We sell evening accessories to theatre and opera visitors, and want our own opera glasses, held up by a handle at one side.
They will be sold in a presentation case that we already stock.

1. Volume is 1,000 a year. This is a premium gift: finish and feel matter more than cost.
2. The image is upright and magnified 2.2 to 2.8 times. A standing figure 1.9 m tall fits in view at 20 m.
3. A normal eye can focus from 3 m to the far end of the house. A short-sighted user, up to 5 dioptres, sees a distant stage without spectacles.
4. One finger focuses both eyes together with no more than 4 N. If the control turns, three turns cover the range. The setting stays when released.
5. It suits adults whose pupils are 58 to 66 mm apart. The two images agree within 15 arcminutes.
6. In use the handle's end is at least 180 mm from its joint with the glass. Its length can be set, and its tilt over at least 75 degrees. Nothing slips when a finger presses on the focus control with 3 N.
7. Complete, with nothing detached, it fits the case: 160 x 55 x 60 mm inside.
8. Mass is at most 240 g.
9. It survives 10 N across the end of the extended handle, a 100 N pull on the handle, and 20 N on the focus control at either end of its range.
10. It looks like traditional jewellery: bright metal and dark mother-of-pearl.
11. It is used indoors and dry, and carried in handbags. Each lens comes out for cleaning with hand tools.

---

**What the case and the hand ask for**

Two needs pull apart: a handle of at least 180 mm, and a case 160 mm long. The handle must therefore shorten as well as fold. The worst load is 10 N across its end. At 208 mm from the joint, that is 2.1 N m where the handle meets the glass.

In use the loads are small. The glass without its handle weighs about 1.4 N and its middle lies 31 mm from the barrel that carries the handle. With a 3 N finger on the focus control, that joint must hold (1.4 + 3) x 31 = 136 N mm, or 0.14 N m.

**Two lenses a side, no prisms**

An objective of +85 mm and a diverging eye lens of -34 mm magnify 85/34 = 2.5 times, upright, and stand only 85 - 34 = 51 mm apart. A converging eye lens of the same power would stand 119 mm away and need prisms to turn the image upright and fit the 60 mm case.

The lenses move from 42.5 to 56.5 mm apart. At the long end a normal eye focuses at 1.4 m (1/85 - 1/90.5 = 1/1,400). At the short end a distant stage suits 5.9 dioptres of short sight (1/0.0425 - 1/0.034 = -5.9).

The objective is a cemented achromat with 26 mm clear. The draw tube's 17.5 mm bore passes only about 21 mm of that on the axis; slanting beams use the rest. A wider tube would show more stage, but would widen the collar, the swivel and the folded package too.

**Fixed eye centres, movable images**

The barrels stand 62 mm apart. Adjustable spacing would need a hinge in each of three bridges. With fixed barrels, an eye at either limit of the brief sits 2 mm off its axis, in a beam about 8 mm wide.

I estimate that the seats can tilt the two images apart by up to 38 arcminutes. Rather than tighten every seat, I have each objective edged 0.15 mm off its optical axis. Turning both in their seats moves one image on the other by up to 0.15/85 x 2.5 x 2 = 30 arcminutes, which leaves 8.

**One wheel for both eyes**

The wheel turns a brass nut sleeve held between the two fixed bridges. The sleeve drives a stainless screw, keyed in the eye bridge, which carries both draw tubes. A single-start thread of 1 mm pitch would need 14 turns for the 14 mm stroke. Three starts with 6 mm lead need 2.3.

So steep a thread can be driven backwards, so a wave washer of about 9 N loads the sleeve and holds the setting. Thread play of 0.06 mm remains, about 4 degrees of the wheel.

The spindle lies 6 mm above the eye line, which lifts the top of the 20 mm wheel nearly 2 mm above the barrels beside it. At either stop, 20 N on its rim gives 0.2 N m and 2π x 200/6 = 210 N along the screw. At least 3 mm of thread is engaged there.

**A handle that shortens, then folds round a barrel**

A one-piece handle of 180 mm is too long for the case. One hinged in the middle adds a joint that must resist the side load. I choose a steel hexagon rod, 5.5 mm across flats, sliding 87 mm into the grip. From the pivot axis the handle measures 208 mm drawn out and 121 mm pushed in.

Folded forwards along the barrels, 121 mm would overrun the 60 mm side of the case. So a swivel ring round one barrel carries the handle through 97 degrees, to lie under both barrels.

**Friction joints that hold where they are left**

- *Fold.* A wave spring presses the ring on its collar with about 150 N. At a greased friction of 0.08, two faces at 12 mm radius hold 150 x 0.08 x 12 x 2 = 290 N mm.
- *Tilt.* The drum turns on a stud through 90 degrees. A disc spring of about 330 N clamps it and holds 0.2 to 0.3 N m, for a friction of 0.08 to 0.12. Weight and finger act within about 16 mm of the stud's axis and ask (1.4 + 3) x 16 = 70 N mm. A keyed washer keeps the drum's torque off the lid, so use cannot unscrew it.
- *Length.* A slit bronze sleeve on the rod's end drags in the core tube with about 8 N. Weight and finger together ask under 5 N.

**Where 2 N m goes**

The swivel's ear is 9.5 x 1.5 mm. Twisted by 2.1 N m it sees 2,100/(0.30 x 9.5 x 1.5²) = 330 MPa of shear. Soft stainless would yield, so ring and stud are 420 steel, copper brazed together and then hardened as one. Brazing after hardening would soften the ear. The neck's waist is 4.96 mm across and sees 2,000/12.0 = 167 MPa in C45 steel.

**Lathe work for a thousand a year**

Moulds and large dies do not pay at this number.

- *Barrels, cells, draw tubes and eyecups:* 6061 aluminium, turned. Threads and their seating faces are cut in one chucking, so that they run true.
- *Collars, bushes, ferrule and lid:* free-cutting brass, turned and nickel plated.
- *Bridges:* each laser cut from flat sheet, then bored in one set-up. The fixed pair are hard brass, the eye bridge aluminium.
- *Drum, neck and rod:* C45 steel, silver brazed, then plated.
- *Pearl surfaces:* pearlised acetate, turned and buffed. Natural shell would mean fitting eight strips to each barrel; here each set is one sleeve with eight engraved joints. The barrel sleeves are 1.2 mm thick, and the bridges clamp the aluminium, not the acetate.
- *Fold spring and felt liners:* the exceptions, made with small, simple press tools.

Bought parts are the lenses, an M3 nut, the focus wave washer, a DIN 2093 disc spring and two slotted set screws.

**Building it from the rear bridge outwards**

1. Rivet the fold stop and soft solder the centre bush to the rear bridge.
2. Screw the collars through it into the barrels, trapping the fold spring and swivel under one of them.
3. Add the focus spindle, front bridge and empty objective cells.
4. Fit draw tubes, eye bridge, eyecups, centre nut and button.
5. Drop in the objectives, turn them until the images merge, and tighten their rings.
6. Build the handle, set it on the stud, adjust the lid until the tilt holds, and lock it. The keeper screw goes in last.

**Check against the brief**

1. Volume: met by the processes chosen. Cost: not costed.
2. Magnification: met, 2.5 times. Field: to be tested; an estimated 6.3 degrees, counted to its dim edge, shows 2.2 m at 20 m.
3. Focus range: met, 1.4 m and 5.9 dioptres.
4. Turns: met, 2.3. Finger force: to be tested; I estimate 1 to 2 N, or 3 N with a hard felt. Holding the setting: to be tested.
5. Eye spacing: to be tested at 58 and 66 mm. Image agreement: 8 arcminutes at worst by estimate, checked on every glass.
6. Reach: met, 208 mm. Length: met, it can be set anywhere from 180 to 208 mm. Tilt: met, 90 degrees. Holding: to be tested. With every tolerance against it, the fold spring may hold only 0.15 N m against the 0.14 needed. This is the thinnest margin in the design, so the fold spring or the depth of its gland must be reworked before release to hold more.
7. Case: met, 141 x 48 x 52 mm with the handle pushed in and folded and the eyepieces racked in.
8. Mass: about 221 g by estimate, to be weighed. That is over the 185 g I aimed for; rod and core tube alone take about 41 g, and must be lightened if the scales show more than 240 g.
9. Misuse loads: to be tested. Neck, ear and handle stops are estimated at 0.6 of yield or less. With the focus forced against a stop, fixed bridges of 1.5 mm would rely on the stiffness of the bushes soldered into them: as a bare plate, the rear one would see over 500 MPa, past its yield. Both are therefore 2 mm thick, which brings the bare rear plate down to about 500 x (1.5/2)² = 280 MPa, within what hard brass bears (it yields at about 430 MPa). Two stresses are still to be worked out: in the swivel ring, only 2 mm wide beside the ear, and in the eye bridge, which takes the screw's 210 N at the racked-in stop.
10. Look: met with nickel, polished aluminium and pearlised acetate. Acetate scratches more easily than shell.
11. Lens removal: met, each lens sits under a threaded ring, which a spanner turns at the objective and a rubber cup at the eye. A removed objective must be realigned. Felt and rings keep out dust, not water.

design.py (build123d, millimetres) builds the pieces and their assembly, and ends with product, the parts list, where each made piece names the folder of its shop programs. Its other words: bodies: what moves as one, the first standing still; joins: how the copies of a body hold; joints: a tree, each at 0 in the pose drawn; after: joints that move first; holds_by: the pair that keeps a setting, or hand, or load; lifted: off the floor for this move; flexible: thin and springy; stops: copies that meet at the end of a range; couples: gears, screws, belts and cables; order: each copy with the way it comes from, and how far; show: about six seconds of the product at work; yearly: how many are made in a year; spec: the ratings, loads, sizes and flows of such a product; lead: screwed in along its way. Part 1 of 2:

FILE: design.py
"""Galilean opera glasses, 2.5 x 26, with centre focus and a telescoping side handle."""
from math import acos, atan2, cos, degrees, hypot, pi, radians, sin, sqrt, tan

from build123d import *

FIT = 0.05  # play of running and soldered seats, off the shaft
GAP = 0.1  # cement lines, clearance holes, and the play of the hardened stud and of the paired draw tubes
EDGE = 0.3  # chamfer at the start of a thread or seat
FINE, COARSE = 0.5, {1.6: 0.35, 2.5: 0.45, 3: 0.5}  # pitches of the tube threads and the ISO screws
STRIPS, SEAM_DEPTH = 8, 0.2  # each set of shell strips is one sleeve with engraved joints
NICK_PITCH, NICK_DEPTH, NICK_R, NICK_L, NICK_SLANT = 0.8, 0.1, 0.2, 1.3, 20  # milled edges
BLEND = "tangent arc"
# Vee threads and the knurl under the wheel are drawn plain

# The glass: x along the eye line, y towards the handle, z from the eye to the stage; the eyepieces are racked out
EYE_CENTRES, ARCH, STROKE = 62, 6, 14
EYE_BRIDGE_Z, EYE_BRIDGE_T, BRIDGE_T = 8.5, 2.5, 2
COLLAR_H, BARREL_L = 3.5, 29.5
BARRELS, SPINDLE = [(EYE_CENTRES / 2, 0), (-EYE_CENTRES / 2, 0)], (0, -ARCH)
TUBE_Z = EYE_BRIDGE_Z + EYE_BRIDGE_T
REAR_Z = TUBE_Z + STROKE + COLLAR_H
BARREL_Z = REAR_Z + BRIDGE_T
FRONT_Z = BARREL_Z + BARREL_L
CELL_Z = FRONT_Z + BRIDGE_T

# Bridges
EYE_LOOP_D, EYE_BOSS_D, EYE_WAIST_R = 23, 10, 20
REAR_LOOP_D, FRONT_LOOP_D, BOSS_D, UNDER_R = 27, 36, 11.5, 15
OVER_R = 50  # upper edge of the fixed bridges

# Swivel: a ring round one barrel carries the handle on its ear, splayed away from the cheek, and folds it under both barrels
EAR_W, EAR_H, EAR_R, SPLAY = 9.5, 16.5, 5, 6.5
SWIVEL_T = 1.5
FOLD, SWIVEL_BORE, SWIVEL_PLAY, UNDERCUT_D, UNDERCUT_Z, UNDERCUT_W = 97, 23, 0.15, 21.3, 1.1, 1
GLAND_D, GLAND_DEPTH = 26, 0.6  # with the ring's play, the fold spring's fitted height is 0.75
WAVE_D, WAVE_BORE, WAVE_T, WAVES, WAVE_FREE = 25.8, 23.2, 0.6, 4, 1.1  # fold spring
STOP_D, STOP_SHANK_D, RIVET_H, STOP_R, STOP_ANGLE, LUG_W, LUG_TIP, LUG_R = 5, 3.5, 1.5, 16.5, 190, 4, 18, 1
EAR, STOP = Pos(EAR_H, 0) * Rot(0, 0, -SPLAY), Rot(0, 0, STOP_ANGLE) * Pos(STOP_R, 0)
SWIVEL_H = SWIVEL_T + SWIVEL_PLAY

# Barrels
COVER_REAR_D, COVER_MID_D, COVER_MID_Z, COVER_FRONT_D, COVER_HOLLOW_R = 26, 30, 15, 35, 60
COLLAR_D, COLLAR_BEAD_D, COLLAR_LIP_D, GUIDE_D = 26.5, 25.5, 21.5, 20
BEAD_FOOT, BEAD_LIP, BEAD_R = 0.6, 0.3, 1.4
CELL_D, CELL_H, CELL_R = 35.5, 4, 2
PEARL_T, TUBE_L = 1.2, 31
COLLAR_THREAD, CELL_THREAD, BARREL_THREAD_L, SPIGOT_L = 22, 30, 5, 5.5
LINER_SQUEEZE, LINER_T, LINER_W, LINER_Z, LINER_ARC = 0.05, 1, 2, 6, 356
TUBE_D = GUIDE_D - GAP
LINER_SEAT = TUBE_D + 2 * (LINER_T - LINER_SQUEEZE)

# Lenses of +85 and -34 mm, from 42.5 to 56.5 mm apart: infinity is at 51, with more travel left for short sight
OBJECTIVE_D, OBJECTIVE_CLEAR, OBJECTIVE_EDGE, OBJECTIVE_SEAT = 28, 26, 3.7, -3.2
CROWN_R, FLINT_R = 52, 130  # outer faces of the achromat
EYE_LENS_D, EYE_LENS_Z, EYE_LENS_R = 14, 3.5, 35
LENS_EDGE, LENS_ROOM = 2, 0.05
RING_THREAD, RING_H, RING_SLOT_W, RING_SLOT_H = 29, 2.2, 1.5, 0.6
RING_Z = OBJECTIVE_SEAT + OBJECTIVE_EDGE

# Eyecups
RIM_D, RIM_H, RIM_LIP_D, RIM_LIP = 27.5, 5, 24, 0.5
FACE_D, EYE_RING_THREAD, EYE_CLEAR = 22.5, 15, 12
CUP_SHOULDER_H, CUP_NECK_D, CUP_COVE_FROM, CUP_COVE_TO, CUP_COVE_R = 0.5, 21, 6, 7.8, 1.2
CUP_THREAD, CUP_SPIGOT_L, CUP_BORE, TUBE_THREAD_L = 18, 6.5, 15.5, 5
RIM_R = (RIM_D - RIM_LIP_D) / 2

# Focus
STEM_D, BUTTON_D, BUTTON_H, BUTTON_SIDE, BUTTON_R = 4.5, 9, 4.5, 3, 7.5
BUSH_D, BUSH_H, BUSH_BEAD_D, BUSH_LIP_D = 10, 2.5, 9, 5.8
WHEEL_D, WHEEL_W, WHEEL_Z, RIBS, FLUTE_D, FLUTE_DEPTH = 20, 4.5, 37, 45, 1, 0.4
CHEEK_D, CHEEK_H, CHEEK_EDGE, CHEEK_R, CHEEK_HUB_D = 17, 2, 0.6, 8, 10
SLEEVE_D, WASHER_D, WASHER_T = 8, 9, 0.5
JOURNAL_D, JOURNAL_L, WASHER_BORE, WHEEL_BORE, WHEEL_SEAT = 6.5, 4, 6.8, 9, 9.08
TAKE_UP_T, TAKE_UP_WAVES, TAKE_UP_FREE, TAKE_UP_FITTED = 0.15, 3, 0.45, 0.25  # focus spring
LEAD, STARTS, GROOVE_W = 6, 3, 1.03  # square quick thread
SCREW_D, SCREW_ROOT, SCREW_L = 6, 4.6, 11
NUT_BORE, NUT_ROOT, NUT_FROM, NUT_TO = 4.8, 6.2, 8.5, 18.5
TENON_W, TENON_L, TENON_PLAIN, BUTTON_BORE, BUTTON_DEPTH = 2.4, 5.2, 1.5, 6.6, 3
TIE_THREAD, TIE_NUT_AF, TIE_NUT_H = 3, 5.5, 2.4  # ISO 4032 M3
SLEEVE_Z = BARREL_Z + TAKE_UP_FITTED + WASHER_T  # origin of the sleeve and of its screw
SLEEVE_L = BARREL_L - 2 * WASHER_T - TAKE_UP_FITTED
SEAT_Z, HEAD_Z, TENON_Z = WHEEL_Z - SLEEVE_Z, REAR_Z + JOURNAL_L - SLEEVE_Z, TUBE_Z - TENON_L - SLEEVE_Z

# Pivot: z up the drum, x along the handle
DRUM_D, DRUM_H, LID_D, LID_T, LID_R = 13.5, 8.7, 14, 1.2, 0.5
HANDLE_Z, KEEPER_Z, KEEPER_ANGLE, KEEPER_THREAD, KEEPER_SLOT_ANGLE = 5, 4.8, -60, 2.5, -50
KEEPER_L, KEEPER_TIP, DOG_D, DOG_L = 4, 2.5, 1.5, 1.4  # ISO 7435 dog point
STUD_D, STUD_FOOT_D, STUD_FOOT_H, STUD_SLOT_H, WAIST_D, WAIST_W = 6, 8, 3, 2.7, 4.4, 2
SWING_AHEAD, SWING_BACK = 60, 30  # from hanging down, towards the stage and towards the user
KEY_AF, KEY_T = 5, 0.8  # the stud's flats and the washer that they key
DISC_D, DISC_BORE, DISC_T, DISC_FREE, DISC_FITTED = 10, 5.2, 0.5, 0.75, 0.56  # DIN 2093 A 10
RECESS_D, RECESS_Z, LID_THREAD, LID_SHANK, RELIEF_D, RELIEF_W = 10.3, 7.5, 3, 5.5, 2.3, 1.5
DISC_Z = RECESS_Z + KEY_T
STUD_H, KEY_Z, LID_Z = DISC_Z - GAP, RECESS_Z - GAP, DISC_Z + DISC_FITTED

# Handle: z from the drum to the end of the grip
NECK_X, NECK_L, NECK_D, COVE_FROM, COVE_TO, COVE_R = 6, 6.5, 6, 1.2, 3.6, 1.7
NECK_COLLAR_D, NECK_COLLAR_Z, NECK_BEAD_D, NECK_BEAD_Z = 7.2, 4, 8.5, 4.7
ROD_AF, TRAVEL = 5.5, 87
FERRULE_L, FERRULE_D, FERRULE_NOSE_D, FERRULE_BEAD_D, FERRULE_END_D = 18, 11, 10, 12, 14.2
FERRULE_NOSE_L, FERRULE_BEAD_Z, FERRULE_R, FERRULE_COVE_R, BEAD_W = 1.5, 13.5, 1.3, 2.5, 1
PIN_THREAD, PIN_L, PIN_Z = 1.6, 2, 5.5  # ISO 4766 screw in the ferrule
UPPER_L, UPPER_D, GRIP_D, BAND_D, BAND_T = 38.5, 13.5, 14.5, 15.3, 0.8
LOWER_L, FLARE_Z, BULB_D, BULB_Z, BUTT_D = 48, 18, 19, 42, 17.8
END_RING_D, DOME_D, DOME_H, DOME_R = 18, 17, 2.5, 21
NECK_SPIGOT_D, NECK_SPIGOT_L, NECK_SHANK_D, NECK_SHANK_L = 3, 2.6, 3.5, 7
ROD_SPIGOT_D, ROD_SOCKET_L, HEX_L, HEX_PLAY = 5, 8, 3, 0.06  # plating halves the play
CORE_D, CORE_WALL, CORE_THREAD_L, DOME_SPIGOT_L, END_ROOM = 9, 1, 5, 2, 0.6
FINGERS, FINGER_L, FINGER_BORE, SLIT_W, VENT_DEPTH, PAD_L, PRELOAD = 4, 10, 5.6, 0.8, 0.3, 2.5, 0.1
CORE_BORE, SOCKET_D, SOCKET_L = CORE_D - 2 * CORE_WALL, CORE_D - FINE, FERRULE_L - HEX_L
PILOT_D, PILOT_L, TAPPED_Z = SOCKET_D - FIT, SOCKET_L - CORE_THREAD_L, FERRULE_L - CORE_THREAD_L - 2 * FINE
BAND_Z = FERRULE_L + UPPER_L
LOWER_Z = BAND_Z + BAND_T
DOME_Z = LOWER_Z + LOWER_L + BAND_T
CORE_L = DOME_Z - HEX_L - EDGE
ROD_L = DOME_Z - DOME_SPIGOT_L - END_ROOM  # pushed in, rod and spring stay clear of the dome
ROD_HEX_L, SPRING_L = TRAVEL + HEX_L - 2 * GAP, ROD_L - TRAVEL - HEX_L
UPPER_GRIP = [(UPPER_D, 0), (GRIP_D, UPPER_L)]
LOWER_GRIP = [(GRIP_D, 0), (GRIP_D, FLARE_Z), (BULB_D, BULB_Z, BLEND), (BUTT_D, LOWER_L, BLEND)]


def contour(*points):
    """A line in the XZ plane through (diameter, z); a third item is the radius of the arc that ends there, or BLEND."""
    with BuildLine(Plane.XZ) as line:
        for (d0, z0, *_), (d1, z1, *radius) in zip(points, points[1:]):
            if radius == [BLEND]:
                last = TangentArc((d0 / 2, z0), (d1 / 2, z1), tangent=last % 1)
            elif radius:
                last = RadiusArc((d0 / 2, z0), (d1 / 2, z1), -radius[0])
            else:
                last = Line((d0 / 2, z0), (d1 / 2, z1))
    return line.wire()


def turned(*points, mode=Mode.ADD):
    """Revolves a contour, closed to the axis; positive radii bulge."""
    start = [(0, points[0][1])] if points[0][0] else []
    end = [(0, points[-1][1])] if points[-1][0] else []
    revolve(Face(contour(*start, *points, *end, (0, points[0][1]))), Axis.Z, mode=mode)


def boss(d, z0, z1, mode=Mode.ADD, on=Plane.XY):
    with Locations(on.offset((z0 + z1) / 2)):
        Cylinder(d / 2, z1 - z0, mode=mode)


def bore(d, z0, z1, on=Plane.XY):
    boss(d, z0, z1, Mode.SUBTRACT, on)


def rims(piece, *places):
    """The circular edges at each (diameter, z)."""
    circles = piece.edges().filter_by(GeomType.CIRCLE)
    return [e for e in circles for d, z in places if abs(2 * e.radius - d) + abs(e.arc_center.Z - z) < 1e-4]


def radial(angle, z):
    """A plane on the axis that looks outward at that angle."""
    return Plane((0, 0, z), x_dir=(0, 0, 1), z_dir=(cos(radians(angle)), sin(radians(angle)), 0))


def seams(points):
    """Engraves the joints between the strips along a contour, as right-angled vees."""
    path = contour(*points)
    with BuildPart(mode=Mode.PRIVATE) as joint:
        with BuildSketch(Plane(path @ 0 - path % 0, x_dir=(0, 1, 0), z_dir=path % 0)):
            Polygon((0, SEAM_DEPTH), (-2 * SEAM_DEPTH, -SEAM_DEPTH), (2 * SEAM_DEPTH, -SEAM_DEPTH), align=None)
        with BuildLine():
            Line(path @ 0 - path % 0, path @ 0)
            add(path)
            Line(path @ 1, path @ 1 + path % 1)
        sweep()
    with PolarLocations(0, STRIPS):
        add(joint.part, mode=Mode.SUBTRACT)


def milled_edge(d, z):
    """The slanted nicks that the knurl leaves round a narrow rim."""
    count = 4 * int(pi * d / NICK_PITCH / 4)
    with Locations((0, 0, z)), PolarLocations(d / 2 + NICK_R - NICK_DEPTH, count, 180 / count):
        Cylinder(NICK_R, NICK_L, rotation=(NICK_SLANT, 0, 0), mode=Mode.SUBTRACT)


def wavy_ring(outside, inside, thickness, waves, height):
    """A ring that rises and falls about z = 0, so high over its crests."""
    turns = [2 * pi * k / (8 * waves) for k in range(8 * waves)]
    crest = (height - thickness) / 2
    edges = [Edge.make_spline([(d / 2 * cos(a), d / 2 * sin(a), crest * cos(waves * a) - thickness / 2) for a in turns],
                              periodic=True) for d in (inside, outside)]
    with BuildPart() as p:
        extrude(Face.make_surface_from_curves(*edges), thickness, dir=(0, 0, 1))
    return p.part


def quick_thread(inner, outer, z0, z1):
    """Cuts the right-hand grooves; on +X one begins at every pitch from z = 0."""
    pitch = LEAD // STARTS
    groove = Face(contour((inner, 0), (outer, 0), (outer, GROOVE_W), (inner, GROOVE_W), (inner, 0)))
    turn = Solid.sweep(groove, Edge.make_helix(LEAD, LEAD, inner / 2), is_frenet=True)
    for z in range(int(z0 // pitch) * pitch - LEAD, int(z1) + 1, pitch):
        add(Pos(0, 0, z) * turn, mode=Mode.SUBTRACT)


def bridge_outline(loop_d, boss_d, under_r, over_r):
    """Two loops and the raised centre boss, joined by arms that are hollowed with these radii."""
    loop, middle = Vector(BARRELS[0]), Vector(SPINDLE)
    arm = loop - middle
    with BuildSketch(mode=Mode.PRIVATE) as outline:
        with BuildLine():
            for side, r in ((1, under_r), (-1, over_r)):
                a, b = boss_d / 2 + r, loop_d / 2 + r
                angle = degrees(acos((a**2 + arm.length**2 - b**2) / (2 * a * arm.length)))
                hollow = middle + arm.normalized().rotate(Axis.Z, side * angle) * a
                start, end = hollow + (middle - hollow) * r / a, hollow + (loop - hollow) * r / b
                Line(middle, start)
                RadiusArc(start, end, -side * r)
                Line(end, loop)
        make_face()
        with Locations(loop):
            Circle(loop_d / 2)
        mirror(about=Plane.YZ)
        with Locations(middle):
            Circle(boss_d / 2)
    return outline.sketch


def make_rear_bridge():
    with BuildPart() as p:
        extrude(bridge_outline(REAR_LOOP_D, BOSS_D, UNDER_R, OVER_R), BRIDGE_T, dir=(0, 0, 1))
        with Locations(*BARRELS):
            Hole((COLLAR_THREAD + GAP) / 2)
        with Locations(SPINDLE):
            Hole(JOURNAL_D / 2)
        with Locations(BARRELS[0]):
            bore(GLAND_D, 0, GLAND_DEPTH)
            with Locations(STOP):
                Hole(STOP_SHANK_D / 2)
    return p.part


def make_front_bridge():
    with BuildPart() as p:
        extrude(bridge_outline(FRONT_LOOP_D, BOSS_D, UNDER_R, OVER_R), BRIDGE_T, dir=(0, 0, 1))
        with Locations(*BARRELS):
            Hole((CELL_THREAD + GAP) / 2)
        with Locations(SPINDLE):
            Hole(JOURNAL_D / 2)
    return p.part


def make_eye_bridge():
    with BuildPart() as p:
        extrude(bridge_outline(EYE_LOOP_D, EYE_BOSS_D, EYE_WAIST_R, EYE_WAIST_R), EYE_BRIDGE_T, dir=(0, 0, 1))
        with Locations(*BARRELS):
            Hole((CUP_THREAD + GAP) / 2)
        with BuildSketch(Pos(*SPINDLE)):  # keys the focus screw
            Circle((TIE_THREAD + GAP) / 2)
            Rectangle(STEM_D, TENON_W + GAP, mode=Mode.INTERSECT)
        extrude(amount=EYE_BRIDGE_T, mode=Mode.SUBTRACT)
    return p.part


def bell(under=0):
    """The barrel's outline, so much under the covering's diameter."""
    return [(COVER_REAR_D - under, 0), (COVER_MID_D - under, COVER_MID_Z, -COVER_HOLLOW_R),
            (COVER_FRONT_D - under, BARREL_L, BLEND)]


def make_barrel():
    with BuildPart() as p:
        turned(*bell(2 * PEARL_T + GAP))
        turned((LINER_SEAT, LINER_Z), (LINER_SEAT, LINER_Z + LINER_W), (CELL_THREAD - FINE, BARREL_L - SPIGOT_L - 1),
               (CELL_THREAD - FINE, BARREL_L), mode=Mode.SUBTRACT)
        bore(COLLAR_THREAD - FINE, 0, LINER_Z)
        bore(COLLAR_THREAD, 0, BARREL_THREAD_L)
        bore(CELL_THREAD, BARREL_L - BARREL_THREAD_L, BARREL_L)
    return p.part


def make_barrel_covering():
    with BuildPart() as p:
        turned(*bell())
        turned(*bell(2 * PEARL_T), mode=Mode.SUBTRACT)
        seams(bell())
        split(bisect_by=Plane.XY.offset(GAP))  # the bridges clamp the barrel, never the shell
    return p.part


def beaded_head(piece, height, foot, bead_d, lip_d):
    boss(bead_d, BEAD_LIP - height, -foot)
    fillet(rims(piece, (bead_d, BEAD_LIP - height)), BEAD_R)
    boss(lip_d, -height, 0)


def collar(foot_d, shoulder_z):
    """Clamps the rear bridge to the barrel and guides the draw tube."""
    with BuildPart() as p:
        beaded_head(p, COLLAR_H, SWIVEL_H, COLLAR_BEAD_D, COLLAR_LIP_D)
        boss(foot_d, -SWIVEL_H, shoulder_z)
        boss(COLLAR_THREAD, 0, SPIGOT_L)
        chamfer(rims(p, (COLLAR_THREAD, SPIGOT_L)), EDGE)
        Hole(GUIDE_D / 2)
    return p.part


def make_collar():
    return collar(COLLAR_D, 0)


def make_swivel_collar():
    """Its foot is the journal of the swivel ring, and seats on the floor of the gland."""
    with BuildPart() as p:
        add(collar(SWIVEL_BORE - FIT, GLAND_DEPTH))
        add(Pos(0, 0, UNDERCUT_Z) * flat_ring(SWIVEL_BORE, UNDERCUT_D, UNDERCUT_W), mode=Mode.SUBTRACT)
    return p.part


def make_swivel_ring():
    with BuildPart() as p:
        with BuildSketch() as plate:
            Circle(REAR_LOOP_D / 2)
            with Locations(EAR * Pos(STUD_SLOT_H, 0)):
                Rectangle(EAR_H, EAR_W, align=(Align.MAX, Align.CENTER))
            fillet(plate.vertices().sort_by(Axis.X)[-4:-2], EAR_R)
            with Locations(Rot(0, 0, STOP_ANGLE) * Pos(0, STOP_D / 2)):  # this lug meets the fold stop
                RectangleRounded(LUG_TIP, LUG_W, LUG_R, align=Align.MIN)
        extrude(amount=SWIVEL_T)
        Hole(SWIVEL_BORE / 2)
    return p.part


def make_fold_stop():
    """A shouldered rivet, as set: its shank fills the hole, and the rear bridge is clamped between its heads."""
    with BuildPart() as p:
        boss(STOP_D, -SWIVEL_H, 0)
        boss(STOP_SHANK_D, 0, BRIDGE_T)
        boss(STOP_D, BRIDGE_T, BRIDGE_T + RIVET_H)
        fillet(rims(p, (STOP_D, BRIDGE_T + RIVET_H)), RIVET_H / 2)
    return p.part


def make_fold_spring():
    """A wave washer of 430 N/mm, drawn free; fitted, it presses with about 150 N at 1230 MPa."""
    return wavy_ring(WAVE_D, WAVE_BORE, WAVE_T, WAVES, WAVE_FREE)


def make_felt_liner():
    """Soft wool felt, SAE F-10 (0.03 MPa at a tenth of squeeze): it wipes the draw tube, and the two drag with about 2 N."""
    with BuildPart() as p:
        with BuildSketch(Plane.XZ), Locations((LINER_SEAT / 2, 0)):
            Rectangle(LINER_T, LINER_W, align=(Align.MAX, Align.MIN))
        revolve(axis=Axis.Z, revolution_arc=LINER_ARC)
    return p.part


def make_objective_cell():
    """Clamps the front bridge to the barrel; the objective goes in afterwards, from the front."""
    with BuildPart() as p:
        boss(CELL_D, 0, CELL_H)
        boss(CELL_THREAD, -SPIGOT_L, 0)
        Hole(OBJECTIVE_CLEAR / 2)
        bore(OBJECTIVE_D + LENS_ROOM, OBJECTIVE_SEAT, CELL_H)
        bore(RING_THREAD, RING_Z - FINE, CELL_H)
        fillet(rims(p, (CELL_D, CELL_H)), CELL_R)
        chamfer(rims(p, (CELL_THREAD, -SPIGOT_L)), EDGE)
    return p.part


def make_objective_ring():
    with BuildPart() as p:
        boss(RING_THREAD, 0, RING_H)
        chamfer(rims(p, (RING_THREAD, 0)), EDGE)
        Hole(OBJECTIVE_CLEAR / 2)
        with Locations((0, 0, RING_H)):  # spanner slots
            Box(RING_SLOT_W, 2 * RING_THREAD, 2 * RING_SLOT_H, mode=Mode.SUBTRACT)
    return p.part


def sag(r, d):
    return r - sqrt(r**2 - d**2 / 4)


def make_objective_lens():
    """N-BK7 crown and N-SF5 flint, cemented at R48. Edged 0.15 off its optical axis, it is its own eccentric: with
    the rings slack, a suction cup turns both objectives until the images merge, which corrects up to 30 arcmin.
    Drawn centred"""
    crown, flint = sag(CROWN_R, OBJECTIVE_CLEAR), -OBJECTIVE_EDGE - sag(FLINT_R, OBJECTIVE_CLEAR)
    with BuildPart() as p:
        turned((0, flint), (OBJECTIVE_D, flint + sag(FLINT_R, OBJECTIVE_D), FLINT_R),
               (OBJECTIVE_D, crown - sag(CROWN_R, OBJECTIVE_D)), (0, crown, CROWN_R))
    return p.part


def make_draw_tube():
    """It has 0.08 of play once coated; the eyecups are tightened while both tubes stand in their collars."""
    with BuildPart() as p:
        boss(TUBE_D, 0, TUBE_L)
        chamfer(rims(p, (TUBE_D, TUBE_L)), 2 * EDGE)
        Hole((CUP_THREAD - FINE) / 2)
        bore(CUP_THREAD, 0, TUBE_THREAD_L)
    return p.part

def make_eyecup():
    """Clamps the eye bridge to the draw tube and seats the eye lens."""
    end, seat = EYE_BRIDGE_Z + CUP_SPIGOT_L, EYE_LENS_Z + LENS_EDGE
    with BuildPart() as p:
        turned((CUP_NECK_D, RIM_H), (CUP_NECK_D, CUP_COVE_FROM), (CUP_NECK_D, CUP_COVE_TO, -CUP_COVE_R),
               (CUP_NECK_D, EYE_BRIDGE_Z))
        boss(FACE_D, PEARL_T, RIM_H)
        boss(RIM_LIP_D, RIM_H, RIM_H + CUP_SHOULDER_H)
        boss(CUP_THREAD, EYE_BRIDGE_Z, end)
        chamfer(rims(p, (CUP_THREAD, end)), EDGE)
        turned((EYE_CLEAR, 0), (EYE_CLEAR, seat + 1), (CUP_BORE, end), mode=Mode.SUBTRACT)
        bore(EYE_LENS_D + LENS_ROOM, 0, seat)
        bore(EYE_RING_THREAD, 0, EYE_LENS_Z + FINE)
    return p.part


def make_eyecup_rim():
    with BuildPart() as p:
        boss(RIM_D, RIM_LIP, RIM_H)
        fillet(p.edges().filter_by(GeomType.CIRCLE), RIM_R)
        boss(RIM_LIP_D, 0, RIM_LIP)
        Hole((FACE_D + GAP) / 2)
    return p.part


def make_face_ring():
    with BuildPart() as p:
        boss(FACE_D, 0, PEARL_T)
        Hole((EYE_RING_THREAD + GAP) / 2)
        chamfer(rims(p, (FACE_D, 0), (EYE_RING_THREAD + GAP, 0)), EDGE)
    return p.part


def make_eye_lens_ring():
    """It has no slots: a rubber cup drives it by its face."""
    with BuildPart() as p:
        boss(EYE_RING_THREAD, EDGE, EYE_LENS_Z)
        Hole(EYE_CLEAR / 2)
        chamfer(rims(p, (EYE_RING_THREAD, EYE_LENS_Z), (EYE_CLEAR, EDGE)), EDGE)
    return p.part


def make_eye_lens():
    hollow = sag(EYE_LENS_R, EYE_CLEAR)
    with BuildPart() as p:
        turned((0, hollow), (EYE_CLEAR, 0, -EYE_LENS_R), (EYE_LENS_D, 0), (EYE_LENS_D, LENS_EDGE),
               (EYE_CLEAR, LENS_EDGE), (0, LENS_EDGE - hollow, -EYE_LENS_R))
    return p.part


def make_front_pivot():
    """The journal for the front end of the nut sleeve"""
    with BuildPart() as p:
        beaded_head(p, BUSH_H, BEAD_FOOT, BUSH_BEAD_D, BUSH_LIP_D)
        boss(BUSH_D, -BEAD_FOOT, 0)
        boss(JOURNAL_D - FIT, 0, JOURNAL_L)
        chamfer(rims(p, (JOURNAL_D - FIT, JOURNAL_L)), EDGE)
    return p.part


def make_centre_bush():
    """The rear journal of the nut sleeve; it guides the screw's stem and stops its threaded head."""
    with BuildPart() as p:
        add(make_front_pivot())
        Hole(STEM_D / 2)
    return p.part


def make_thrust_washer():
    return flat_ring(WASHER_D, WASHER_BORE, WASHER_T)


def make_focus_spring():
    """A wave washer, drawn free; its 9 N take up the greased sleeve's end play and keep the wheel where it is set."""
    return wavy_ring(WASHER_D, WASHER_BORE, TAKE_UP_T, TAKE_UP_WAVES, TAKE_UP_FREE)


def sleeve_blank():
    with BuildPart() as p:
        boss(SLEEVE_D - FIT, 0, SLEEVE_L)
        boss(WHEEL_SEAT, SEAT_Z, SEAT_Z + WHEEL_W)  # knurled
        Hole(NUT_BORE / 2)
        bore(JOURNAL_D, 0, NUT_FROM)
        bore(JOURNAL_D, NUT_TO, SLEEVE_L)
        chamfer(rims(p, (WHEEL_SEAT, SEAT_Z)), EDGE)
    return p.part


def make_nut_sleeve():
    with BuildPart() as p:
        add(sleeve_blank())
        quick_thread(NUT_BORE - 1, NUT_ROOT, NUT_FROM, NUT_TO)
    return p.part


def screw_blank():
    with BuildPart() as p:
        boss(TIE_THREAD, TENON_Z, HEAD_Z)
        boss(STEM_D - FIT, TENON_Z + TENON_L, HEAD_Z)
        boss(SCREW_D, HEAD_Z, HEAD_Z + SCREW_L)
        chamfer(rims(p, (TIE_THREAD, TENON_Z)), EDGE / 2)
        chamfer(rims(p, (SCREW_D, HEAD_Z + SCREW_L)), 2 * EDGE)
    return p.part


def make_focus_screw():
    with BuildPart() as p:
        add(screw_blank())
        quick_thread(SCREW_ROOT, SCREW_D + 1, HEAD_Z, HEAD_Z + SCREW_L)
        with Locations((0, 0, TENON_Z)), GridLocations(0, TENON_W + STEM_D, 1, 2):
            Box(STEM_D, STEM_D, 2 * TENON_L, mode=Mode.SUBTRACT)
    return p.part


def make_focus_wheel():
    with BuildPart() as p:
        boss(WHEEL_D, 0, WHEEL_W)
        chamfer(p.edges().filter_by(GeomType.CIRCLE), EDGE)
        Hole(WHEEL_BORE / 2)
        with PolarLocations((WHEEL_D + FLUTE_D) / 2 - FLUTE_DEPTH, RIBS):
            Hole(FLUTE_D / 2)
    return p.part


def make_wheel_cheek():
    with BuildPart() as p:
        turned((CHEEK_D, 0), (CHEEK_D, CHEEK_EDGE), (CHEEK_HUB_D, CHEEK_H, CHEEK_R))
        Hole(SLEEVE_D / 2)
    return p.part


def make_centre_button():
    with BuildPart() as p:
        turned((BUTTON_D, 0), (BUTTON_D, BUTTON_SIDE), (0, BUTTON_H, BUTTON_R))
        fillet(rims(p, (BUTTON_D, BUTTON_SIDE)), 2 * EDGE)
        bore(BUTTON_BORE, 0, BUTTON_DEPTH)
    return p.part


def make_pivot_stud():
    """The keeper screw's point runs in its waist, so the glass stays on the handle even without the lid."""
    with BuildPart() as p:
        boss(STUD_D - GAP, 0, STUD_H)
        bore(STUD_D, KEEPER_Z - WAIST_W / 2, KEEPER_Z + WAIST_W / 2)
        boss(WAIST_D, 0, STUD_H)
        boss(STUD_FOOT_D - GAP, 0, STUD_FOOT_H)
        Box(2 * STUD_FOOT_D, SWIVEL_T + GAP, 2 * STUD_SLOT_H, mode=Mode.SUBTRACT)  # straddles the ear
        Hole((LID_THREAD - COARSE[LID_THREAD]) / 2)
        bore(LID_THREAD, STUD_SLOT_H, STUD_H)
        with Locations((0, 0, KEY_Z + STUD_D / 2)), GridLocations(0, KEY_AF + STUD_D, 1, 2):
            Box(STUD_D, STUD_D, STUD_D, mode=Mode.SUBTRACT)
    return p.part


def make_keyed_washer():
    """The greased drum rubs on it; the stud's flats take that torque, so that disc spring and lid stand still."""
    with BuildPart() as p:
        boss(DISC_D, 0, KEY_T)
        with BuildSketch():
            Circle((STUD_D + GAP) / 2)
            Rectangle(DISC_D, KEY_AF + GAP, mode=Mode.INTERSECT)
        extrude(amount=KEY_T, mode=Mode.SUBTRACT)
    return p.part


def make_pivot_drum():
    """The ear's corners turn in its two pockets, whose ends stop the handle ahead and back."""
    with BuildPart() as p:
        boss(DRUM_D, 0, DRUM_H)
        Hole(STUD_D / 2)
        bore(STUD_FOOT_D, 0, STUD_FOOT_H)
        bore(RECESS_D, RECESS_Z, DRUM_H)
        chamfer(rims(p, (DRUM_D, 0)), EDGE)
        with BuildSketch() as pocket:
            with BuildLine():
                arc = CenterArc((0, 0), EAR_W / 2, -SWING_AHEAD, SWING_AHEAD + SWING_BACK)
                Polyline(arc @ 1, (0, 0), arc @ 0)
            make_face()
            offset(amount=SWIVEL_T / 2)
            add(pocket.sketch, rotation=180)
        extrude(amount=STUD_FOOT_H, mode=Mode.SUBTRACT)
        bore(NECK_SPIGOT_D, 0, DRUM_D, radial(0, HANDLE_Z))
        bore(NECK_D, NECK_X, DRUM_D, radial(0, HANDLE_Z))
        bore(KEEPER_THREAD, 0, DRUM_D, radial(KEEPER_ANGLE, KEEPER_Z))
    return p.part


def make_drum_lid():
    """Screwed down on the disc spring until the swing holds 0.3 N m, and thread-locked there."""
    with BuildPart() as p:
        boss(LID_D, 0, LID_T)
        boss(RELIEF_D, -RELIEF_W, 0)
        boss(LID_THREAD, -LID_SHANK, -RELIEF_W)
        fillet(rims(p, (LID_D, LID_T)), LID_R)
        chamfer(rims(p, (LID_THREAD, -LID_SHANK)), EDGE)
        milled_edge(LID_D, (LID_T - LID_R) / 2)
    return p.part


def make_neck():
    base = NECK_D - FIT
    with BuildPart() as p:
        turned((base, 0), (base, COVE_FROM), (base, COVE_TO, -COVE_R), (base, NECK_COLLAR_Z))
        for d, z0, z1 in (NECK_COLLAR_D, NECK_COLLAR_Z, NECK_L), (NECK_BEAD_D, NECK_BEAD_Z, NECK_BEAD_Z + BEAD_W):
            boss(d, z0, z1)
            fillet(rims(p, (d, z0), (d, z1)), EDGE)
        boss(NECK_SPIGOT_D - FIT, -NECK_SPIGOT_L, 0)
        boss(NECK_SHANK_D - FIT, NECK_L, NECK_L + NECK_SHANK_L)
        chamfer(rims(p, (NECK_SHANK_D - FIT, NECK_L + NECK_SHANK_L)), EDGE)
        milled_edge(NECK_BEAD_D, NECK_BEAD_Z + BEAD_W / 2)
    return p.part


def make_rod():
    with BuildPart() as p:
        with BuildSketch():
            RegularPolygon(ROD_AF / 2, 6, major_radius=False)
        extrude(amount=ROD_HEX_L)
        boss(ROD_SPIGOT_D - FIT, ROD_HEX_L, ROD_L)
        chamfer(rims(p, (ROD_SPIGOT_D - FIT, ROD_L)), EDGE)
        bore(NECK_SHANK_D, 0, ROD_SOCKET_L)
    return p.part


def make_friction_spring():
    """A slit sleeve. Its solid end, on the rod's tip, takes the side loads; its fingers point at the ferrule and
    stop on it. With PTFE grease in the core tube, their pads drag with about 8 N."""
    body, pad = CORE_BORE - FIT, CORE_BORE + 2 * PRELOAD
    with BuildPart() as p:
        turned((body, 0), (pad, 0.3 * PAD_L), (pad, 0.7 * PAD_L), (body, PAD_L), (body, SPRING_L - EDGE), (body - GAP, SPRING_L))
        Hole(ROD_SPIGOT_D / 2)
        bore(FINGER_BORE, 0, FINGER_L)
        with PolarLocations(0, FINGERS // 2, angular_range=180):
            Box(CORE_D, SLIT_W, 2 * FINGER_L, mode=Mode.SUBTRACT)
        with Locations((body / 2, 0)):  # lets the air out of the grip
            Box(2 * VENT_DEPTH, SLIT_W, 2 * SPRING_L, mode=Mode.SUBTRACT)
    return p.part


def make_ferrule():
    """The grip screws into it, dry, and its small screw locks it; undone, the grip comes off the spring."""
    nose, end = FERRULE_NOSE_L + BEAD_W, FERRULE_L - BEAD_W
    with BuildPart() as p:
        boss(FERRULE_NOSE_D, 0, FERRULE_NOSE_L)
        fillet(rims(p, (FERRULE_NOSE_D, 0)), BEAD_W)
        turned((FERRULE_BEAD_D, FERRULE_NOSE_L), (FERRULE_BEAD_D, nose), (FERRULE_D, nose + BEAD_W, -FERRULE_R),
               (FERRULE_D, FERRULE_BEAD_Z - BEAD_W), (FERRULE_BEAD_D, FERRULE_BEAD_Z, -FERRULE_R),
               (FERRULE_BEAD_D, FERRULE_BEAD_Z + BEAD_W / 2), (FERRULE_END_D, end, -FERRULE_COVE_R), (FERRULE_END_D, FERRULE_L))
        fillet(rims(p, (FERRULE_BEAD_D, FERRULE_NOSE_L), (FERRULE_END_D, FERRULE_L)), EDGE)
        milled_edge(FERRULE_BEAD_D, nose - BEAD_W / 2)
        milled_edge(FERRULE_END_D, end + BEAD_W / 2)
        bore(SOCKET_D, HEX_L, FERRULE_L)
        bore(CORE_D, TAPPED_Z, FERRULE_L)
        with BuildSketch():
            RegularPolygon((ROD_AF + HEX_PLAY) / 2, 6, major_radius=False)
        extrude(amount=HEX_L, mode=Mode.SUBTRACT)
        bore(PIN_THREAD, 0, FERRULE_D, radial(90, PIN_Z))
    return p.part


def make_core_tube():
    with BuildPart() as p:
        boss(PILOT_D, 0, PILOT_L)
        boss(CORE_D, PILOT_L, CORE_L)
        chamfer(rims(p, (PILOT_D, 0), (CORE_D, PILOT_L), (CORE_D, CORE_L)), EDGE / 2)
        Hole(CORE_BORE / 2)
    return p.part


def grip_length(points):
    with BuildPart() as p:
        turned(*points)
        Hole((CORE_D + GAP) / 2)
        seams(points)
    return p.part


def make_upper_grip():
    return grip_length(UPPER_GRIP)


def make_lower_grip():
    return grip_length(LOWER_GRIP)


def flat_ring(outside, inside, thickness):
    with BuildPart() as p:
        boss(outside, 0, thickness)
        Hole(inside / 2)
    return p.part


def milled_ring(outside):
    with BuildPart() as p:
        add(flat_ring(outside, CORE_D + GAP, BAND_T))
        milled_edge(outside, BAND_T / 2)
    return p.part


def make_grip_band():
    return milled_ring(BAND_D)


def make_end_ring():
    return milled_ring(END_RING_D)


def make_end_dome():
    with BuildPart() as p:
        turned((DOME_D, 0), (DOME_D, 2 * EDGE), (0, DOME_H, DOME_R))
        boss(CORE_BORE - GAP, -DOME_SPIGOT_L, 0)
    return p.part


def slotted_screw(d, length, point_d, point_l):
    with BuildPart() as p:
        boss(d, point_l - length, 0)
        boss(point_d, -length, 0)
        chamfer(rims(p, (d, 0), (point_d, -length)), d / 12)
        Box(d, d / 6, 0.6 * d, mode=Mode.SUBTRACT)
    return p.part


def make_keeper_screw():
    return slotted_screw(KEEPER_THREAD, KEEPER_L, DOG_D, DOG_L)


def make_ferrule_screw():
    return slotted_screw(PIN_THREAD, PIN_L, PIN_THREAD, 0)


def make_bridge_nut():
    with BuildPart() as p:
        with BuildSketch():
            RegularPolygon(TIE_NUT_AF / 2, 6, major_radius=False)
        extrude(amount=TIE_NUT_H)
        Hole(TIE_THREAD / 2)
    return p.part


def make_disc_spring():
    """Drawn free; fitted, it clamps the drum between the keyed washer and the stud's foot with about 330 N."""
    with BuildPart() as p:
        turned((DISC_BORE, DISC_FREE - DISC_T), (DISC_D, 0), (DISC_D, DISC_T), (DISC_BORE, DISC_FREE))
        Hole(DISC_BORE / 2)
    return p.part


SWIVEL = Pos(*BARRELS[0], REAR_Z)
DRUM = SWIVEL * EAR * Plane((0, 0, SWIVEL_T / 2 - SWIVEL_H), x_dir=(0, 1, 0), z_dir=(1, 0, 0)).location
HANDLE = DRUM * radial(0, HANDLE_Z).offset(NECK_X + NECK_L).location * Rot(0, 0, 90)
foot = Vector(-EYE_CENTRES / 2, 0, FRONT_Z)
reach = (HANDLE * Pos(0, END_RING_D / 2, TRAVEL + DOME_Z)).position - foot
rise = atan2((FRONT_LOOP_D - RIM_D) / 2, FRONT_Z - RIM_LIP - RIM_R)
drop = -reach.Z * tan(rise) - FRONT_LOOP_D / 2
lean = acos(drop / hypot(reach.X, reach.Y)) - atan2(reach.Y, reach.X)
up = Vector(cos(rise) * cos(lean), -cos(rise) * sin(lean), sin(rise))
glass = Plane(foot - up * FRONT_LOOP_D / 2 * cos(rise), x_dir=(sin(lean), cos(lean), 0), z_dir=up).location.inverse()
centre, swivel, drum, rod = glass * Pos(*SPINDLE), glass * SWIVEL, glass * DRUM, glass * HANDLE
grip = rod * Pos(0, 0, TRAVEL)
FLIP = Rot(180, 0, 0)


def pair(z, piece):
    return [glass * Pos(x, y, z) * piece for x, y in BARRELS]


def way(frame, z=1):
    """The frame's z axis, as a direction in the product."""
    return list(Plane(frame).z_dir * z)


keeper_seat = drum * radial(KEEPER_ANGLE, KEEPER_Z).offset(KEEPER_TIP + KEEPER_L).location
pin_seat = grip * radial(90, PIN_Z).offset(PILOT_D / 2 + PIN_L).location

if __name__ == "__main__":
    cheek, washer = make_wheel_cheek(), make_thrust_washer()
    assembly = Compound(children=[
        glass * Pos(0, 0, REAR_Z) * make_rear_bridge(),  # Rear bridge-1
        glass * Pos(0, 0, FRONT_Z) * make_front_bridge(),  # Front bridge-1
        *pair(BARREL_Z, make_barrel()),  # Barrel
        *pair(BARREL_Z, make_barrel_covering()),  # Barrel covering
        *pair(BARREL_Z + LINER_Z, make_felt_liner()),  # Felt liner
        glass * Pos(*BARRELS[1], REAR_Z) * make_collar(),  # Collar-1
        swivel * make_swivel_collar(),  # Swivel collar-1
        swivel * Pos(0, 0, (GLAND_DEPTH - SWIVEL_PLAY) / 2) * make_fold_spring(),  # Fold spring-1
        swivel * Pos(0, 0, -SWIVEL_H) * make_swivel_ring(),  # Swivel ring-1
        swivel * STOP * make_fold_stop(),  # Fold stop-1
        *pair(CELL_Z, make_objective_cell()),  # Objective cell
        *pair(CELL_Z + RING_Z, make_objective_lens()),  # Objective lens
        *pair(CELL_Z + RING_Z, make_objective_ring()),  # Objective ring
        glass * Pos(0, 0, EYE_BRIDGE_Z) * make_eye_bridge(),  # Eye bridge-1
        *pair(TUBE_Z, make_draw_tube()),  # Draw tube
        *pair(0, make_eyecup()),  # Eyecup
        *pair(0, make_eyecup_rim()),  # Eyecup rim
        *pair(0, make_face_ring()),  # Face ring
        *pair(EYE_LENS_Z, make_eye_lens()),  # Eye lens
        *pair(0, make_eye_lens_ring()),  # Eye lens ring
        centre * Pos(0, 0, REAR_Z) * make_centre_bush(),  # Centre bush-1
        centre * Pos(0, 0, CELL_Z) * FLIP * make_front_pivot(),  # Front pivot-1
        centre * Pos(0, 0, BARREL_Z + TAKE_UP_FITTED / 2) * make_focus_spring(),  # Focus spring-1
        *[centre * Pos(0, 0, z - WASHER_T) * washer for z in (SLEEVE_Z, FRONT_Z)],  # Thrust washer
        centre * Pos(0, 0, SLEEVE_Z) * make_nut_sleeve(),  # Nut sleeve-1

        centre * Pos(0, 0, WHEEL_Z) * make_focus_wheel(),  # Focus wheel-1
        centre * Pos(0, 0, WHEEL_Z) * FLIP * cheek,  # Wheel cheek-1
        centre * Pos(0, 0, WHEEL_Z + WHEEL_W) * cheek,  # Wheel cheek-2
        centre * Pos(0, 0, SLEEVE_Z) * Rot(0, 0, 180) * make_focus_screw(),  # Focus screw-1
        centre * Pos(0, 0, EYE_BRIDGE_Z) * FLIP * make_bridge_nut(),  # Bridge nut-1
        centre * Pos(0, 0, EYE_BRIDGE_Z) * FLIP * make_centre_button(),  # Centre button-1
        drum * make_pivot_stud(),  # Pivot stud-1
        drum * make_pivot_drum(),  # Pivot drum-1
        drum * Pos(0, 0, RECESS_Z) * make_keyed_washer(),  # Keyed washer-1
        drum * Pos(0, 0, DISC_Z) * make_disc_spring(),  # Disc spring-1
        drum * Pos(0, 0, LID_Z) * make_drum_lid(),  # Drum lid-1
        keeper_seat * Rot(0, 0, KEEPER_SLOT_ANGLE) * make_keeper_screw(),  # Keeper screw-1
        rod * Pos(0, 0, -NECK_L) * make_neck(),  # Neck-1
        rod * make_rod(),  # Rod-1
        grip * Pos(0, 0, HEX_L) * make_friction_spring(),  # Friction spring-1
        grip * make_ferrule(),  # Ferrule-1
        pin_seat * make_ferrule_screw(),  # Ferrule screw-1
        grip * Pos(0, 0, HEX_L) * make_core_tube(),  # Core tube-1
        grip * Pos(0, 0, FERRULE_L) * Rot(0, 0, 180 / STRIPS) * make_upper_grip(),  # Upper grip-1
        grip * Pos(0, 0, BAND_Z) * make_grip_band(),  # Grip band-1
        grip * Pos(0, 0, LOWER_Z) * Rot(0, 0, 180 / STRIPS) * make_lower_grip(),  # Lower grip-1
        grip * Pos(0, 0, DOME_Z - BAND_T) * make_end_ring(),  # End ring-1
        grip * Pos(0, 0, DOME_Z) * make_end_dome(),  # End dome-1
    ])

ALUMINIUM, BRASS, BRONZE = "aluminium 6061-T6", "brass C360", "phosphor bronze"
SHEET_BRASS = "brass C260"  # rolled or drawn hard
STEEL, SPRING_STEEL, STAINLESS, HARD_STAINLESS = "steel C45", "spring steel", "stainless steel 303", "stainless steel 420"
PEARL = "acetate"  # pearlised, for dark mother-of-pearl
DARK_PEARL, ROSE_PEARL, BLACK_PEARL = "#443432 plastic", "#70564f plastic", "#2e2828 plastic"
BRIGHT, NICKEL, BLACK = "polished aluminium", "nickel", "black paint"


def made(name, material, finish, *threads, **more):
    folder = name.lower().replace(" ", "_")
    return {name: {"folder": folder, "material": material, "finish": finish, "threads": list(threads), **more}}


def thread(male, d, z0, z1):
    return {"male": male, "d": d, "pitch": COARSE.get(d, FINE), "from": [0, 0, z0], "to": [0, 0, z1]}


def both(*names):
    return [f"{name}-{k}" for name in names for k in (1, 2)]


def put(side, travel, *copies):
    return [{"put": [copy], "from": side, "travel": travel} for copy in copies]


def group(name, first, *steps):
    return {"group": name, "steps": [{"put": [first]}, *steps]}


STAGE, EYE, OUTWARD, DOWN = way(glass), way(glass, -1), way(drum), way(rod)
GRIP_TRIM = ["Upper grip-1", "Grip band-1", "Lower grip-1", "End ring-1", "End dome-1"]
TURNS = 360 * STROKE / LEAD

product = {
    "name": "Opera glasses with telescoping handle",
    "yearly": 1000,
    "pieces": {
        **made("Rear bridge", SHEET_BRASS, NICKEL),
        **made("Front bridge", SHEET_BRASS, NICKEL),
        **made("Barrel", ALUMINIUM, BLACK, thread(False, COLLAR_THREAD, 0, BARREL_THREAD_L),
               thread(False, CELL_THREAD, BARREL_L, BARREL_L - BARREL_THREAD_L)),
        **made("Barrel covering", PEARL, DARK_PEARL),
        **made("Felt liner", "felt", "black felt"),
        **made("Collar", BRASS, NICKEL, thread(True, COLLAR_THREAD, SPIGOT_L, 1)),
        **made("Swivel collar", BRASS, NICKEL, thread(True, COLLAR_THREAD, SPIGOT_L, UNDERCUT_Z + UNDERCUT_W)),
        **made("Swivel ring", HARD_STAINLESS, "stainless steel"),
        **made("Fold stop", SHEET_BRASS, NICKEL, set=True),
        **made("Fold spring", SPRING_STEEL, "blackened steel", flexible=True),
        **made("Objective cell", ALUMINIUM, BRIGHT, thread(True, CELL_THREAD, -SPIGOT_L, -1),
               thread(False, RING_THREAD, CELL_H, RING_Z - FINE), inside=BLACK),
        **made("Objective ring", ALUMINIUM, BLACK, thread(True, RING_THREAD, 0, RING_H)),
        **made("Eye bridge", ALUMINIUM, BRIGHT),
        **made("Draw tube", ALUMINIUM, BRIGHT, thread(False, CUP_THREAD, 0, TUBE_THREAD_L), inside=BLACK),
        **made("Eyecup", ALUMINIUM, BRIGHT, thread(True, CUP_THREAD, EYE_BRIDGE_Z + CUP_SPIGOT_L, TUBE_Z - 1),
               thread(False, EYE_RING_THREAD, PEARL_T, EYE_LENS_Z + FINE), inside=BLACK),
        **made("Eyecup rim", PEARL, BLACK_PEARL),
        **made("Face ring", PEARL, ROSE_PEARL),
        **made("Eye lens ring", ALUMINIUM, BLACK, thread(True, EYE_RING_THREAD, EYE_LENS_Z, EDGE)),
        **made("Centre bush", BRASS, NICKEL),
        **made("Front pivot", BRASS, NICKEL),
        **made("Thrust washer", BRONZE, "bronze"),
        **made("Nut sleeve", BRASS, NICKEL),
        **made("Focus wheel", PEARL, BLACK_PEARL),
        **made("Wheel cheek", ALUMINIUM, BRIGHT),
        **made("Focus screw", STAINLESS, "stainless steel",
               thread(True, TIE_THREAD, TENON_Z, TENON_Z + TENON_L - TENON_PLAIN)),
        **made("Centre button", PEARL, BLACK_PEARL),
        **made("Pivot stud", HARD_STAINLESS, "stainless steel", thread(False, LID_THREAD, STUD_H, STUD_SLOT_H)),
        **made("Keyed washer", BRONZE, "bronze"),
        **made("Pivot drum", STEEL, NICKEL),
        **made("Drum lid", BRASS, NICKEL, thread(True, LID_THREAD, -LID_SHANK, -RELIEF_W)),
        **made("Neck", STEEL, NICKEL),
        **made("Rod", STEEL, NICKEL),
        **made("Friction spring", BRONZE, "bronze", flexible=True),
        **made("Ferrule", BRASS, NICKEL, thread(False, CORE_D, FERRULE_L, TAPPED_Z)),
        **made("Core tube", SHEET_BRASS, "brass", thread(True, CORE_D, PILOT_L, SOCKET_L + 2 * FINE)),
        **made("Upper grip", PEARL, DARK_PEARL),
        **made("Grip band", BRASS, NICKEL),
        **made("Lower grip", PEARL, DARK_PEARL),
        **made("End ring", BRASS, NICKEL),
        **made("End dome", PEARL, BLACK_PEARL),
        "Objective lens": {"bought": "cemented achromat lens 28 mm, f +85, edged 0.15 off centre", "material": "glass",
                           "finish": "clear", "grams": 7.5},
        "Eye lens": {"bought": "biconcave lens 14 mm, f -34", "material": "glass", "finish": "clear", "grams": 0.6},
        "Bridge nut": {"bought": "ISO4032 M3"},
        "Focus spring": {"bought": "wave spring washer 6.8 x 9 x 0.15, three waves", "material": SPRING_STEEL,
                         "finish": "blackened steel", "flexible": True},
        "Disc spring": {"bought": "disc spring DIN 2093 A 10, 10 x 5.2 x 0.5", "material": SPRING_STEEL,
                        "finish": "blackened steel", "flexible": True},
        "Keeper screw": {"bought": "slotted set screw with dog point, ISO 7435 M2.5 x 4", "material": STAINLESS,
                         "finish": "stainless steel", "threads": [thread(True, KEEPER_THREAD, 0, DOG_L - KEEPER_L)]},
        "Ferrule screw": {"bought": "slotted set screw, ISO 4766 M1.6 x 2", "material": STAINLESS,
                          "finish": "stainless steel", "threads": [thread(True, PIN_THREAD, 0, -PIN_L)]},
    },
    "bodies": {
        "frame": ["Rear bridge-1"],
        "wheel": ["Nut sleeve-1", "Focus wheel-1", *both("Wheel cheek")],
        "eyepieces": ["Eye bridge-1", "Focus screw-1", "Bridge nut-1", "Centre button-1",
                      *both("Draw tube", "Eyecup", "Eyecup rim", "Face ring", "Eye lens", "Eye lens ring")],
        "swivel": ["Swivel ring-1", "Pivot stud-1", "Keyed washer-1", "Disc spring-1", "Drum lid-1"],
        "arm": ["Pivot drum-1", "Keeper screw-1", "Neck-1", "Rod-1", "Friction spring-1"],
        "grip": ["Core tube-1", "Ferrule-1", "Ferrule screw-1", *GRIP_TRIM],
    },
